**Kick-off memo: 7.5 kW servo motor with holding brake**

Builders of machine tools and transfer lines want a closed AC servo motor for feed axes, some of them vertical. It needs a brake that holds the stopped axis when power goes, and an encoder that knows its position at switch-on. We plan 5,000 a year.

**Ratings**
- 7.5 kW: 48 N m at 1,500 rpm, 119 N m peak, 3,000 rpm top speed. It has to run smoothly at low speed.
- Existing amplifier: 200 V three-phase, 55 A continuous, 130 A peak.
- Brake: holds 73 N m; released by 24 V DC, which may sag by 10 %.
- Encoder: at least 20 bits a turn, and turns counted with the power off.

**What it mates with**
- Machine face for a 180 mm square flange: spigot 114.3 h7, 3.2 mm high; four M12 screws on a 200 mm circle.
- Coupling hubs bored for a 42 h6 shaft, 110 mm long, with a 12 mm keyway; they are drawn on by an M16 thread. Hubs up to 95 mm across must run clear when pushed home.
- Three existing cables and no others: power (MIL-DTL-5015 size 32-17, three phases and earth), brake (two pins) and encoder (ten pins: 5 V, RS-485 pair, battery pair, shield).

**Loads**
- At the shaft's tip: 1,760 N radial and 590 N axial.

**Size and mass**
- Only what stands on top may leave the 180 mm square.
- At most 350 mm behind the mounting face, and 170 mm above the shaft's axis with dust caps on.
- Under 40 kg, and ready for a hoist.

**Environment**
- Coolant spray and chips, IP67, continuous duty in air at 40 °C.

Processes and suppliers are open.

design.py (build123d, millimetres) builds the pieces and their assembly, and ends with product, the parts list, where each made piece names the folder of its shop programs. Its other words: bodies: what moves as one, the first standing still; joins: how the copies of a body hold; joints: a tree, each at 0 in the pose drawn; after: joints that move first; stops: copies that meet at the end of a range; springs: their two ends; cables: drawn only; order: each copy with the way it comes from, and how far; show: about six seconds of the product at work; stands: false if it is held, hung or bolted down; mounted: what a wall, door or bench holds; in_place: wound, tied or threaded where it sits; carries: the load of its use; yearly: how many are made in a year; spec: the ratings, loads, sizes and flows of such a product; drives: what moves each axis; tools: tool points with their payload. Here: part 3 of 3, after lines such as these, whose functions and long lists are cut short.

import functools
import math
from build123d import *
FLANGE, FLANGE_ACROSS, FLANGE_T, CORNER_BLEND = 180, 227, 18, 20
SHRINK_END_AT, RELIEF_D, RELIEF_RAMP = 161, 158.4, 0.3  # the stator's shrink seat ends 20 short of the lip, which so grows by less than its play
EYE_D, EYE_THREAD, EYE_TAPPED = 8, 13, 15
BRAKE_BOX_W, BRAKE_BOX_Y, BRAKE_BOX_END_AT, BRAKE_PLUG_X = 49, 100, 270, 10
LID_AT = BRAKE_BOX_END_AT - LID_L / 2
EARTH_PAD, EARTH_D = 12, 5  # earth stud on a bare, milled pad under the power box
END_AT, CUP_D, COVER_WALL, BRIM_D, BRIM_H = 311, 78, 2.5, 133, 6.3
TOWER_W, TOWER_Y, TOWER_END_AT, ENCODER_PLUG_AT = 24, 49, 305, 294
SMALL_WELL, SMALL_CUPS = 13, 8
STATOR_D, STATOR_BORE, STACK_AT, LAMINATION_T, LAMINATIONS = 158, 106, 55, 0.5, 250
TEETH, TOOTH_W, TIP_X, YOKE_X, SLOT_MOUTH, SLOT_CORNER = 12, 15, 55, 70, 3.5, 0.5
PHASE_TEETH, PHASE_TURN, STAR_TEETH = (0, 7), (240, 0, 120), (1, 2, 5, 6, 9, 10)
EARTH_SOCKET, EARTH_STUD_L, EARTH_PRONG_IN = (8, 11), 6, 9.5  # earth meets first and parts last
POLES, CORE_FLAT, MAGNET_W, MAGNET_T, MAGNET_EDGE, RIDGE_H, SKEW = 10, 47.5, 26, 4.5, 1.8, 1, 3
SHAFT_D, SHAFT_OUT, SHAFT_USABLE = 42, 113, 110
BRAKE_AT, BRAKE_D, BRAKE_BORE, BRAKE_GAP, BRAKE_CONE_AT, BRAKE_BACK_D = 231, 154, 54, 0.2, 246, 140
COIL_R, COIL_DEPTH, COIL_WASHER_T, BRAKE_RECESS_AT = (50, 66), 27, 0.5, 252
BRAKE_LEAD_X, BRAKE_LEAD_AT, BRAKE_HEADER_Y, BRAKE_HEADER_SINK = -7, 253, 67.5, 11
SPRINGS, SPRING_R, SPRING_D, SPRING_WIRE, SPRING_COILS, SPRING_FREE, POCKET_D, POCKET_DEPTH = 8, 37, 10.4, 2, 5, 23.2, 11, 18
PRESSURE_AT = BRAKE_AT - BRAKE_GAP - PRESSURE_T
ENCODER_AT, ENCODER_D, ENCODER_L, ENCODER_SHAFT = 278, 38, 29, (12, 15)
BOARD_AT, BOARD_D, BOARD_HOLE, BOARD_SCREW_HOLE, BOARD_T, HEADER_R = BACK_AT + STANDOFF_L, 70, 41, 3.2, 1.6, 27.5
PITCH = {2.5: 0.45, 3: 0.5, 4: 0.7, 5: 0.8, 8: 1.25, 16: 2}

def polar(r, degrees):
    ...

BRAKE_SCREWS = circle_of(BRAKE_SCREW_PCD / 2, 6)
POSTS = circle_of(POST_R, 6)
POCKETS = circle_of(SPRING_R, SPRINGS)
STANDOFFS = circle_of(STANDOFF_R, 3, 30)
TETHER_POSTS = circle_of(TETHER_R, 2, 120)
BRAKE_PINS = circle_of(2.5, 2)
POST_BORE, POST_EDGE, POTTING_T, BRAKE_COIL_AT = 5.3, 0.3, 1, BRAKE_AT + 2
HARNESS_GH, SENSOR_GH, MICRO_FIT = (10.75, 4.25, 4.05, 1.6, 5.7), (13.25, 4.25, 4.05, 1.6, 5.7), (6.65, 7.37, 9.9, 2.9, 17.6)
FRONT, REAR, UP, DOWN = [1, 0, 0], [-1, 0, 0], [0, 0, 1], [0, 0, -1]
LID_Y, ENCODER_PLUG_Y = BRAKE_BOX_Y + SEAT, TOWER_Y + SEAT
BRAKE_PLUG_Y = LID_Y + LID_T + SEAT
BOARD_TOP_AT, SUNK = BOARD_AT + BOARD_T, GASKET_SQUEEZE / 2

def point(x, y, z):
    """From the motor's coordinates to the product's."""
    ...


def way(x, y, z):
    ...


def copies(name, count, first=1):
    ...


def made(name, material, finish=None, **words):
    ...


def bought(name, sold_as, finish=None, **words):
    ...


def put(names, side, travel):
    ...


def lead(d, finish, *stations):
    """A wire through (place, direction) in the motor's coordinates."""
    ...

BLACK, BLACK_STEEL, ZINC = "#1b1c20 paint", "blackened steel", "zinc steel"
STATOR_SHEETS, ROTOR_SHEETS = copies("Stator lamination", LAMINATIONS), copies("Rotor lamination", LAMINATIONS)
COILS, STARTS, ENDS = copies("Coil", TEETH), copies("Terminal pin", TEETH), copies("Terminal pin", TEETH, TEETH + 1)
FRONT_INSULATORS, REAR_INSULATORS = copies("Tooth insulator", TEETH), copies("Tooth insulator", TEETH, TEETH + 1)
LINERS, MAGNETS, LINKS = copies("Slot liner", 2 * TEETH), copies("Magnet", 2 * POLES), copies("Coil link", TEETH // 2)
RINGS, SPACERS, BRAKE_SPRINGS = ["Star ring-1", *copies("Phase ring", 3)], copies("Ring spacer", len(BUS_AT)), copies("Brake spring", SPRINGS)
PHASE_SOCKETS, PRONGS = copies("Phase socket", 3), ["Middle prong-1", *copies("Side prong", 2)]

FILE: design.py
CAP_POSTS = copies("Standoff", len(STANDOFFS)) + copies("Tether post", len(TETHER_POSTS))
ENCODER = "absolute rotary encoder 38 x 29 with its own bearings, 8 mm hollow shaft and spring tether, 23 bit, 50 arcsec, battery-backed turn counter, BiSS, 5 V 0.1 A, to 115 C"
RISING, FALLING, NEAR, BACKWARD, FORWARD = (0, 1, 0), (0, -1, 0), (1, 0, 0), (0, 0, 1), (0, 0, -1)
HARNESS_R, HARNESS_AT, GH_TOP_AT = 33, END_AT - 5.5, BOARD_TOP_AT + HARNESS_GH[3] + HARNESS_GH[4]


def coil_end(finish, x):
    """From the brake's coil through the resin to its header."""
    z = BRAKE_LEAD_AT + math.copysign(1.5, x)
    return lead(1, finish, ((BRAKE_LEAD_X, math.sqrt((COIL_R[1] - POTTING_T) ** 2 - BRAKE_LEAD_X ** 2), z), RISING), ((BRAKE_LEAD_X, BRAKE_HEADER_Y, z), RISING))


def brake_lead(finish, x):
    """From the plug, through a loop that lets the lid be held aside while it is plugged in, to the pin at x."""
    side, pin, top = math.copysign(1, x), BRAKE_PLUG_X + x, BRAKE_HEADER_Y + MICRO_FIT[3] + MICRO_FIT[4]
    z = LID_AT + 2.4 + 0.85 * side
    return lead(1.6, finish, ((BRAKE_LEAD_X, top, BRAKE_LEAD_AT + 1.5 * side), RISING), ((-13, 97, z - 3.5), (-1, 0, 0.2)), ((-19, 88, z - 1), FALLING), ((-11, 79, z), NEAR),
                ((pin - 8, 81 - side, z), NEAR), ((pin, 88, z - 1), (0, 1, -0.3)), ((pin, BRAKE_PLUG_Y - SMALL_CUPS, LID_AT), RISING))


def round_about(r, angle, z):
    """A station of a lead that runs round the encoder."""
    return (*polar(r, angle), z), (*polar(1, angle + 90), 0)


def encoder_harness():
    """Three quarters of a turn round the inside of the cover, so that it can be plugged in with the cover off."""
    return lead(2.5, "grey plastic", ((-HEADER_R, 0, GH_TOP_AT), BACKWARD), round_about(HEADER_R, 198, HARNESS_AT + 0.8), *[round_about(HARNESS_R, angle, HARNESS_AT) for angle in (270, 330, 30)],
                ((11, 27, HARNESS_AT - 7), (-1, 0.1, -0.6)), ((0, ENCODER_PLUG_Y - SMALL_CUPS, ENCODER_PLUG_AT), RISING))


def encoder_lead():
    """Leaves the encoder's side on a tangent."""
    return lead(2.5, "black plastic", round_about(ENCODER_D / 2, 255, HARNESS_AT - 1), round_about(HEADER_R - 1, 342, HARNESS_AT + 0.8), ((HEADER_R, 0, GH_TOP_AT), FORWARD))


product = {
    "name": "AC servo motor, 180 mm flange, 7.5 kW, with brake",
    "yearly": 5000,
    "pieces": {
        **made("Frame", "aluminium 6063-T6", BLACK),
        **made("Flange", "aluminium A380", BLACK),
        **made("Rear housing", "aluminium A380", BLACK),
        **made("Encoder cover", "aluminium A380", BLACK),
        **made("Power box", "aluminium 6063-T6", BLACK),
        **made("Brake lid", "steel DC01", BLACK),
        **made("Rating plate", "aluminium 1050-H14", "aluminium"),
        **made("Power cap", "PVC", "#17171c plastic"),
        **made("Small cap", "PVC", "#17171c plastic"),
        **made("Cover gasket", "rubber FKM", "black rubber"),
        **made("Power gasket", "rubber FKM", "black rubber"),
        **made("Lid gasket", "rubber FKM", "black rubber"),
        **made("Small gasket", "rubber FKM", "black rubber"),
        **made("Stator lamination", "electrical steel M400-50A", "steel"),
        **made("Slot liner", "PET", "#efe8d2 plastic", flexible=True),  # PET stands for class F aramid and polyester laminate
        **made("Tooth insulator", "PPS-GF40", "#e9e4d4 plastic"),
        **made("Terminal pin", "copper", "tin"),
        **made("Ring spacer", "PET", "#efe8d2 plastic"),
        **made("Star ring", "copper", "copper"),
        **made("Phase ring", "copper", "copper"),
        **made("Coil link", "copper", "copper"),
        **made("Middle prong", "copper", "silver"),
        **made("Side prong", "copper", "silver"),
        **made("Earth prong", "copper", "silver"),
        **made("Plug body", "PPS-GF40", "#e9e4d4 plastic"),
        **made("Shaft", "steel C45", "steel"),
        **made("Tail shaft", "steel C45", "steel"),
        **made("Rotor lamination", "electrical steel M400-50A", "steel"),
        **made("Balance plate", "stainless steel 304", "stainless steel"),
        **made("Front liner", "structural steel S355", "steel"),
        **made("Rear liner", "structural steel S355", "steel"),
        **made("Bearing retainer", "mild steel S235", ZINC),
        **made("Bearing cap", "steel DC01", ZINC),
        **made("Brake body", "mild steel S235", ZINC),
        **made("Brake spring", "spring steel", "steel"),
        **made("Pressure plate", "mild steel S235", "steel"),
        **made("Backing plate", "mild steel S235", "steel"),
        **made("Friction disc", "bakelite", "#5a4030 plastic"),
        **made("Coil washer", "PET", "#efe8d2 plastic"),
        **made("Brake post", "free-cutting steel 11SMnPb30", ZINC),
        **made("Brake hub", "steel C45", BLACK_STEEL),
        **made("Encoder board", "FR4"),
        **bought("Coil", "enamelled copper wire 1.5 mm class 200, two in hand, 21 turns: stator winding of the motor", "copper", material="copper", grams=210),
        **bought("Magnet", "NdFeB N42UH rotor magnet 26 x 4.5 x 62.5", "nickel", material="steel", grams=44),
        **bought("Rotor band", "resin glass banding tape 0.3 x 20", "#d9cf9a plastic", material="glass", grams=22),
        **bought("Brake coil", "enamelled copper wire 0.56 mm, 900 turns, taped: brake coil 24 V 25 W", "copper", material="copper", grams=720),
        **bought("Brake potting", "epoxy potting resin", "#b03028 plastic", material="resin", grams=42),
        **bought("Stator resin", "filled epoxy potting resin, class F", "#3a3630 plastic", material="resin", grams=490),
        **bought("Phase socket", "lamella socket contact for a 4 mm pin, 7 x 13, slotted solder end, 65 A", "silver", material="brass C360"),
        **bought("Earth socket", "lamella socket contact for a 4 mm pin, with M5 earth stud, 65 A", "silver", material="brass C360",
                 threads=[{"male": True, "d": EARTH_D, "pitch": PITCH[EARTH_D], "from": [0, 0, 0], "to": [0, 0, -EARTH_STUD_L]}]),
        **bought("Brake header", "Micro-Fit 3.0 header, 2 ways, keyed, 5 A, to 125 C", "black plastic", material="PA6-GF30", grams=0.6),
        **bought("Brake plug", "Micro-Fit 3.0 plug, 2 ways, keyed and latched, 5 A, to 125 C", "black plastic", material="PA6-GF30", grams=0.6),
        **bought("Front bearing inner", "deep groove ball bearing 6309-2RS C3, 45 x 100 x 25, FKM lips, polyurea grease to 160 C", "steel", grams=240),
        **bought("Front bearing outer", "deep groove ball bearing 6309-2RS C3, 45 x 100 x 25, FKM lips, polyurea grease to 160 C", "steel", grams=590),
        **bought("Rear bearing inner", "deep groove ball bearing 6206-2RS C3, 30 x 62 x 16, FKM lips, polyurea grease to 160 C", "steel", grams=60),
        **bought("Rear bearing outer", "deep groove ball bearing 6206-2RS C3, 30 x 62 x 16, FKM lips, polyurea grease to 160 C", "steel", grams=140),
        **bought("Front circlip", "circlip DIN 471 45 x 1.75", BLACK_STEEL, material="spring steel", flexible=True),
        **bought("Hub circlip", "circlip DIN 471 38 x 1.75", BLACK_STEEL, material="spring steel", flexible=True),
        **bought("Rear circlip", "circlip DIN 471 30 x 1.5", BLACK_STEEL, material="spring steel", flexible=True),
        **bought("Wave washer", "wave spring washer for a 62 mm bearing, free height 4, 200 N", BLACK_STEEL, material="spring steel", flexible=True),
        **bought("Oil seal", "radial shaft seal DIN 3760 AS 45 x 62 x 7 FKM", "black rubber", material="rubber FKM", grams=17),
        **bought("Front O-ring", "O-ring 154 x 1.5 FKM", "black rubber", material="rubber FKM"),
        **bought("Rear O-ring", "O-ring 160 x 1.5 FKM", "black rubber", material="rubber FKM"),
        **bought("Sealing washer", "bonded sealing washer M4, 4.5 x 7 x 1, steel and FKM", ZINC, material="mild steel S235"),

        **bought("Retainer washer", "bonded sealing washer M5, 5.7 x 9 x 1, steel and FKM", ZINC, material="mild steel S235"),
        **bought("Shaft key", "parallel key ISO 773 A 12 x 8 x 90", "steel", material="steel C45"),
        **bought("Hub key", "parallel key ISO 773 A 10 x 8 x 28", "steel", material="steel C45"),
        **bought("Encoder body", ENCODER, "aluminium", material="aluminium A380", grams=80),
        **bought("Encoder shaft", ENCODER, "stainless steel", material="stainless steel 303", grams=9),
        **bought("Encoder header", "JST GH header BM06B-GHS-TBT, keyed", "#e8e0c8 plastic", material="PA6", grams=0.2),
        **bought("Encoder plug", "JST GH plug GHR-06V-S, keyed and latched", "white plastic", material="PA6", grams=0.2),
        **bought("Sensor header", "JST GH header BM08B-GHS-TBT, keyed", "#e8e0c8 plastic", material="PA6", grams=0.3),
        **bought("Sensor plug", "JST GH plug GHR-08V-S, keyed and latched", "white plastic", material="PA6", grams=0.3),
        **bought("Power receptacle", "power connector MS3102E32-17P, sealed, conductive black shell, 4 pins, 80 A 500 V", BLACK, material="aluminium A380", grams=150),
        **bought("Brake receptacle", "brake connector CM10-R2P, 2 pins, 24 V 10 A", BLACK, material="zinc", grams=12),
        **bought("Encoder receptacle", "encoder connector CM10-R10P, 10 pins, 5 V 3 A", BLACK, material="zinc", grams=12),
        **bought("Earth washer", "DIN137 M5", ZINC),
        **bought("Eyebolt", "eyebolt DIN 580 M8", ZINC, material="steel C45", threads=[{"male": True, "d": EYE_D, "pitch": PITCH[EYE_D], "from": [0, 0, 0], "to": [0, 0, -EYE_THREAD]}]),
        **bought("Dowel", "ISO2338 4x10"),
        **bought("Cross pin", "ISO2338 8x45"),
        **bought("Standoff", "STANDOFF M3x14"),
        **bought("Tether post", "STANDOFF M3x6"),
        **bought("Flange screw", "ISO4762 M8x25", ZINC),
        **bought("Housing screw", "ISO4762 M8x30", BLACK_STEEL),
        **bought("Retainer screw", "ISO4762 M5x25", BLACK_STEEL),
        **bought("Cover screw", "ISO4762 M4x14", BLACK_STEEL),
        **bought("Code screw", "ISO4762 M4x14", BLACK_STEEL),
        **bought("Brake screw", "ISO7380 M5x16", BLACK_STEEL),
        **bought("Post screw", "ISO10642 M5x30", BLACK_STEEL),
        **bought("Power screw", "ISO7045 M4x45", ZINC),
        **bought("Tether screw", "ISO7045 M3x6", ZINC),
        **bought("Board screw", "ISO7045 M3x6", ZINC),
        **bought("Long screw", "ISO7045 M2.5x12", ZINC),
        **bought("Short screw", "ISO7045 M2.5x8", ZINC),
    },
    # The friction disc also floats some tenths along the hub's teeth
    "bodies": {
        "stator": ["Frame-1"],
        "rotor": ["Shaft-1", "Tail shaft-1", "Cross pin-1", "Shaft key-1", *ROTOR_SHEETS, *MAGNETS, "Rotor band-1", *copies("Balance plate", 2), "Front bearing inner-1", "Rear bearing inner-1", "Front circlip-1",
                  "Rear circlip-1", "Hub circlip-1", "Brake hub-1", "Hub key-1", "Friction disc-1", "Encoder shaft-1", "Code screw-1"],
        "armature": ["Pressure plate-1"],
    },
    "joins": [
        # the stator's sheets are baked together by their bonding varnish; the frame holds the closed chain of teeth shut
        *[[sheet, after, "glue"] for sheet, after in zip(STATOR_SHEETS, STATOR_SHEETS[1:])],
        *[[sheet, "Frame-1", "press"] for sheet in STATOR_SHEETS[:math.ceil((SHRINK_END_AT - STACK_AT) / LAMINATION_T)]],
        *[[sheet, "Shaft-1", "press"] for sheet in ROTOR_SHEETS + copies("Balance plate", 2)],
        ["Balance plate-1", ROTOR_SHEETS[0], "glue"], ["Balance plate-2", ROTOR_SHEETS[-1], "glue"],
        *[["Stator resin-1", piece, "glue"] for piece in ["Frame-1", *COILS, *RINGS]],
        *[[insulator, STATOR_SHEETS[0], "glue"] for insulator in FRONT_INSULATORS],
        *[[insulator, STATOR_SHEETS[-1], "glue"] for insulator in REAR_INSULATORS],
        *[[liner, coil, "glue"] for liner, coil in zip(LINERS, 2 * COILS)],
        *[[coil, insulator, "glue"] for coil, insulator in zip(2 * COILS, FRONT_INSULATORS + REAR_INSULATORS)],
        *[[pin, insulator, "glue"] for pin, insulator in zip(STARTS + ENDS, 2 * REAR_INSULATORS)],
        *[[pin, coil, "solder"] for pin, coil in zip(STARTS + ENDS, 2 * COILS)],
        *[["Star ring-1", STARTS[k], "solder"] for k in STAR_TEETH],
        *[[bus, STARTS[(k + turn * TEETH // 360) % TEETH], "solder"] for bus, turn in zip(RINGS[1:], PHASE_TURN) for k in PHASE_TEETH],
        *[[LINKS[k // 2], pin, "solder"] for k, pin in enumerate(ENDS)],
        *[[spacer, bus, "glue"] for spacer, bus in zip(SPACERS, LINKS[:1] + RINGS)],
        # the sockets follow with Sn95Sb5 soft solder, which leaves their lamellas their temper
        *[[socket, bus, "solder"] for socket, bus in zip(PHASE_SOCKETS, RINGS[1:])],
        *[[prong, "Power receptacle-1", "solder"] for prong in PRONGS + ["Earth prong-1"]],
        *[["Plug body-1", prong, "press"] for prong in PRONGS],
        # the sockets' lamellas grip the prongs; they are not drawn
        *[[prong, socket, "press"] for prong, socket in zip(PRONGS + ["Earth prong-1"], PHASE_SOCKETS + ["Earth socket-1"])],
        *[[magnet, ROTOR_SHEETS[k // POLES * LAMINATIONS // 2 + LAMINATIONS // 4], "glue"] for k, magnet in enumerate(MAGNETS)],
        *[["Rotor band-1", magnet, "glue"] for magnet in MAGNETS],
        ["Front liner-1", "Flange-1", "press"], ["Rear liner-1", "Rear housing-1", "press"], ["Oil seal-1", "Flange-1", "press"],
        ["Front bearing inner-1", "Shaft-1", "press"], ["Tail shaft-1", "Shaft-1", "press"], ["Rear bearing inner-1", "Tail shaft-1", "press"],
        ["Cross pin-1", "Shaft-1", "press"], ["Cross pin-1", "Tail shaft-1", "press"], ["Shaft key-1", "Shaft-1", "press"], ["Dowel-1", "Frame-1", "press"], ["Dowel-2", "Frame-1", "press"],
        ["Front circlip-1", "Shaft-1", "snap"], ["Hub circlip-1", "Tail shaft-1", "snap"], ["Rear circlip-1", "Tail shaft-1", "snap"],
        ["Brake potting-1", "Brake body-1", "glue"], ["Brake potting-1", "Brake coil-1", "glue"], ["Brake header-1", "Brake potting-1", "glue"], ["Coil washer-1", "Brake body-1", "glue"],
        ["Encoder header-1", "Encoder board-1", "solder"], ["Sensor header-1", "Encoder board-1", "solder"],
        # the plugs' latches are not drawn
        ["Encoder plug-1", "Encoder header-1", "press"], ["Sensor plug-1", "Sensor header-1", "press"], ["Brake plug-1", "Brake header-1", "press"],
        *[[standoff, "Bearing cap-1", "press"] for standoff in CAP_POSTS],  # self-clinching
        # thread-locking compound on the screws that turn or take the brake's blows
        ["Code screw-1", "Tail shaft-1", "glue"],
        *[[screw, "Brake body-1", "glue"] for screw in copies("Post screw", len(POSTS)) + copies("Brake screw", len(BRAKE_SCREWS))],
        ["Rating plate-1", "Frame-1", "glue"], ["Power cap-1", "Power receptacle-1", "press"],
        ["Small cap-1", "Brake receptacle-1", "press"], ["Small cap-2", "Encoder receptacle-1", "press"],
    ],
    "joints": [
        {"name": "shaft", "type": "hinge", "on": "stator", "moves": "rotor", "at": point(0, 0, 0), "axis": FRONT, "after": {"brake": BRAKE_GAP}},
        {"name": "brake", "type": "slide", "on": "stator", "moves": "armature", "at": point(0, 0, PRESSURE_AT), "axis": REAR, "range": [0, BRAKE_GAP]},
    ],
    "stops": [{"joint": "brake", "at": 0, "between": ["Pressure plate-1", "Friction disc-1"]}, {"joint": "brake", "at": BRAKE_GAP, "between": ["Pressure plate-1", "Brake body-1"]}],
    "springs": [{"copy": spring, "from": ["armature", point(x, y, BRAKE_AT - BRAKE_GAP)], "to": ["stator", point(x, y, BRAKE_AT + POCKET_DEPTH)]} for spring, (x, y) in zip(BRAKE_SPRINGS, POCKETS)],
    # The springs press with 2200 N on two faces at 61 mm: 107 N m at the lining's friction of 0.4, and still 75 N m at 0.28.
    # At 135 C and 21.6 V the brake coil pulls 3250 N across the new gap of 0.2, and lifts the plate until wear has opened it to 0.39.
    "drives": [
        {"joint": "shaft", "by": ["Coil-1", "Magnet-1"], "rated": 48, "peak": 119, "speed": 18000, "brake": True},
    ],
    "tools": [{"on": "Shaft-1", "at": point(0, 0, -SHAFT_OUT), "payload_kg": 180}],
    "carries": [{"on": ["Shaft-1"], "newtons": 1760}],
    # Power: three phases, 200 V, 55 A rated and 130 A peak, from the amplifier to pins A, B, C of the power receptacle; pin D is earth.
    # Four 12.6 mm2 copper prongs are soldered into the pins' cups on the bench, and plug as one into the sockets of the U, V and W rings and of the earth stud.
    # The stud earths the rear housing; frame, flange, power box and receptacle lie on it and on each other with bare metal.
    # Brake: 24 V DC, 1.05 A, from the amplifier's brake relay to the two-pin receptacle; two 0.5 mm2 leads with a keyed plug to the header on the brake, and from there to the coil.
    # Encoder: 5 V, 0.2 A, the RS-485 pair and the 3.6 V battery pair from the ten-pin receptacle through a shielded harness to J1 of the board.
    # The encoder's own lead plugs into J2 and takes 5 V, the battery pair and the BiSS clock and data pairs; the encoder draws on the battery only while the 5 V are off.
    # Stop: the amplifier's torque-off input cuts the phases and drops the brake.
    # Fuses and overload trip are the amplifier's; the motor has no fan and no button.
    "cables": [
        *[wire(finish, x) for wire in (coil_end, brake_lead) for finish, (x, _) in zip(("red plastic", "black plastic"), BRAKE_PINS)],
        encoder_harness(),
        encoder_lead(),
    ],
    "order": [
        {"group": "wound frame", "steps": [
            {"put": ["Frame-1"]},
            {"group": "stator", "steps": [
                {"put": [STATOR_SHEETS[0]]},
                *[put(sheet, REAR, 2) for sheet in STATOR_SHEETS[1:]],
                put(LINERS[:TEETH], REAR, 135), put(LINERS[TEETH:], REAR, 135),
                put(FRONT_INSULATORS, FRONT, 10), put(REAR_INSULATORS, REAR, 10), put(STARTS + ENDS, REAR, 15),
                # The stack is opened at its hinges into a straight row: the tips then stand 15 apart and the finished coils 5, which leaves the nozzle its lane.
                # The liners' flaps are folded over the wound coils, and the row is rolled up round a mandrel until its keyed ends meet.
                {"put": COILS, "in_place": "wound"},
                *[step for spacer, bus in zip(SPACERS, [LINKS, *RINGS]) for step in (put(spacer, REAR, 20), put(bus, REAR, 20))],
                put(PHASE_SOCKETS, UP, 15),
            ]},
            put("@stator", REAR, 150),
            # potted under vacuum, round a mandrel in the bore and with the sockets stopped
            {"put": ["Stator resin-1"], "in_place": "poured"},
            put("Dowel-1", FRONT, 12), put("Dowel-2", REAR, 12), put("Rear O-ring-1", REAR, 10),
        ]},
        {"group": "brake", "steps": [
            {"put": ["Brake body-1"]},
            put("Coil washer-1", FRONT, 30), put("Brake coil-1", FRONT, 30), put("Brake header-1", UP, 12), {"put": ["Brake potting-1"], "in_place": "poured"},
            put(BRAKE_SPRINGS, FRONT, 22), put(copies("Brake post", len(POSTS)), FRONT, 10), put("Pressure plate-1", FRONT, 20), put("Friction disc-1", FRONT, 15),
            put("Backing plate-1", FRONT, 10), put(copies("Post screw", len(POSTS)), FRONT, 35),
        ]},
        {"group": "motor", "steps": [
            {"put": ["Shaft-1"]}, put("Tail shaft-1", REAR, 45), put("Cross pin-1", UP, 50),
            *[put(sheet, REAR, 235) for sheet in ["Balance plate-1", *ROTOR_SHEETS, "Balance plate-2"]],
            *[put(magnet, way(*polar(1, 360 * k / POLES), 0), 15) for k, magnet in enumerate(MAGNETS)],
            {"put": ["Rotor band-1"], "in_place": "wound"},
            put("Hub key-1", way(-1, 0, 0), 12), put("Brake hub-1", REAR, 80), put("Hub circlip-1", REAR, 60),
            put("Bearing retainer-1", FRONT, 155), put(["Front bearing inner-1", "Front bearing outer-1"], FRONT, 150), put("Front circlip-1", FRONT, 125),
            # the liner is bored after it is pressed in
            {"group": "flange", "steps": [{"put": ["Flange-1"]}, put("Front liner-1", REAR, 30), put("Front O-ring-1", REAR, 15)]},
            put("@flange", FRONT, 150), put(copies("Retainer washer", 4), FRONT, 20), put(copies("Retainer screw", 4), FRONT, 45), put("Oil seal-1", FRONT, 120),
            # The rotor stands on its drive end in the nest of a guide press, and the frame is lowered over it.
            # A sleeve on the spigot and the shaft's end keeps the rotor square against the magnets' pull until the rear housing is on.
            put("@wound frame", REAR, 290), put(copies("Flange screw", 4), FRONT, 40),
            # The disc is centred on a dummy hub as the post screws are tightened. The brake then goes onto the hub's teeth by itself, in plain view.
            put("@brake", REAR, 80),
            # the nest is the anvil: the force on the inner ring runs through the tail's shoulder and the shaft, and not through the front bearing
            put(["Rear bearing inner-1", "Rear bearing outer-1"], REAR, 35), put("Rear circlip-1", REAR, 15),
        ]},
        {"put": ["@motor"]},
        # the liner is bored after it is pressed in
        {"group": "rear end", "steps": [{"put": ["Rear housing-1"]}, put("Rear liner-1", FRONT, 100)]},
        # two guide studs clock the brake; the bearing enters its liner 20 before home, the brake's pilot 12, the lip 6 and the dowel 4
        put("@rear end", REAR, 110), put(copies("Housing screw", 4), REAR, 110), put("Wave washer-1", REAR, 15),
        {"group": "bearing cap", "steps": [{"put": ["Bearing cap-1"]}, put(CAP_POSTS, FRONT, 16)]},
        put("@bearing cap", REAR, 15), put(copies("Brake screw", len(BRAKE_SCREWS)), REAR, 25),
        # the tether is screwed down last, where the shaft has centred it; the encoder's zero is then stored with direct current in the windings
        put(["Encoder shaft-1", "Encoder body-1"], REAR, 20), put("Code screw-1", REAR, 30), put(copies("Tether screw", 2), REAR, 35),
        {"group": "board", "steps": [{"put": ["Encoder board-1"]}, put(["Encoder header-1", "Sensor header-1"], REAR, 5)]},
        put("@board", REAR, 25), put(copies("Board screw", 3), REAR, 25), put(["Encoder plug-1", "Sensor plug-1"], REAR, 20),
        {"group": "cover", "steps": [{"put": ["Encoder cover-1"]}, put("Small gasket-2", UP, 25), put("Encoder receptacle-1", UP, 30), put(copies("Short screw", 4, 3), UP, 30)]},
        put("Cover gasket-1", REAR, 25), put("@cover", REAR, 30), put(copies("Sealing washer", 4), REAR, 30), put(copies("Cover screw", 4), REAR, 45),
        put("Earth washer-1", UP, 20), put("Earth socket-1", UP, 25),
        {"group": "power plug", "steps": [{"put": ["Power receptacle-1"]}, put(PRONGS + ["Earth prong-1"], DOWN, 10), put("Plug body-1", DOWN, 25)]},
        put("Power gasket-1", UP, 25), put("Power box-1", UP, 25), put("Power gasket-2", UP, 10), put("@power plug", UP, 60),
        put(copies("Sealing washer", 4, 5), UP, 25), put(copies("Power screw", 4), UP, 70),
        put("Brake plug-1", UP, 35), put("Lid gasket-1", UP, 30), put("Brake lid-1", UP, 30), put(copies("Short screw", 2), UP, 30),
        put("Small gasket-1", UP, 30), put("Brake receptacle-1", UP, 30), put(copies("Long screw", 4), UP, 35),
        put(copies("Eyebolt", 2), UP, 20), put("Rating plate-1", UP, 15), put("Shaft key-1", way(-1, 0, 0), 12),
        put(["Power cap-1", "Small cap-1", "Small cap-2"], UP, 30),
    ],
    "show": [
        {"move": {"brake": BRAKE_GAP}, "seconds": 0.4},
        {"move": {"shaft": 90}, "seconds": 0.6}, {"move": {"shaft": 180}, "seconds": 0.6},
        {"move": {"shaft": 1260}, "seconds": 2.2}, {"move": {"shaft": 720}, "seconds": 1.8},
        {"move": {"brake": 0}, "seconds": 0.4},
    ],
    "stands": False,
    "mounted": ["Flange-1"],
    "spec": {
        "size": [SHAFT_OUT + END_AT, FLANGE, None], "grams": 35000, "volts": 200, "watts": 7500, "ip": 67,
        "mates": [["Flange-1", "PCD 200"], ["Shaft-1", "M16"]],
        "loads": [{"on": "Shaft-1", "newtons": 1760, "way": [0, 0, -1], "at": point(0, 0, -SHAFT_OUT)}, {"on": "Shaft-1", "newtons": 590, "way": REAR, "at": point(0, 0, -SHAFT_OUT)},
                  {"joint": "shaft", "newton_metres": 119}],
    },
}
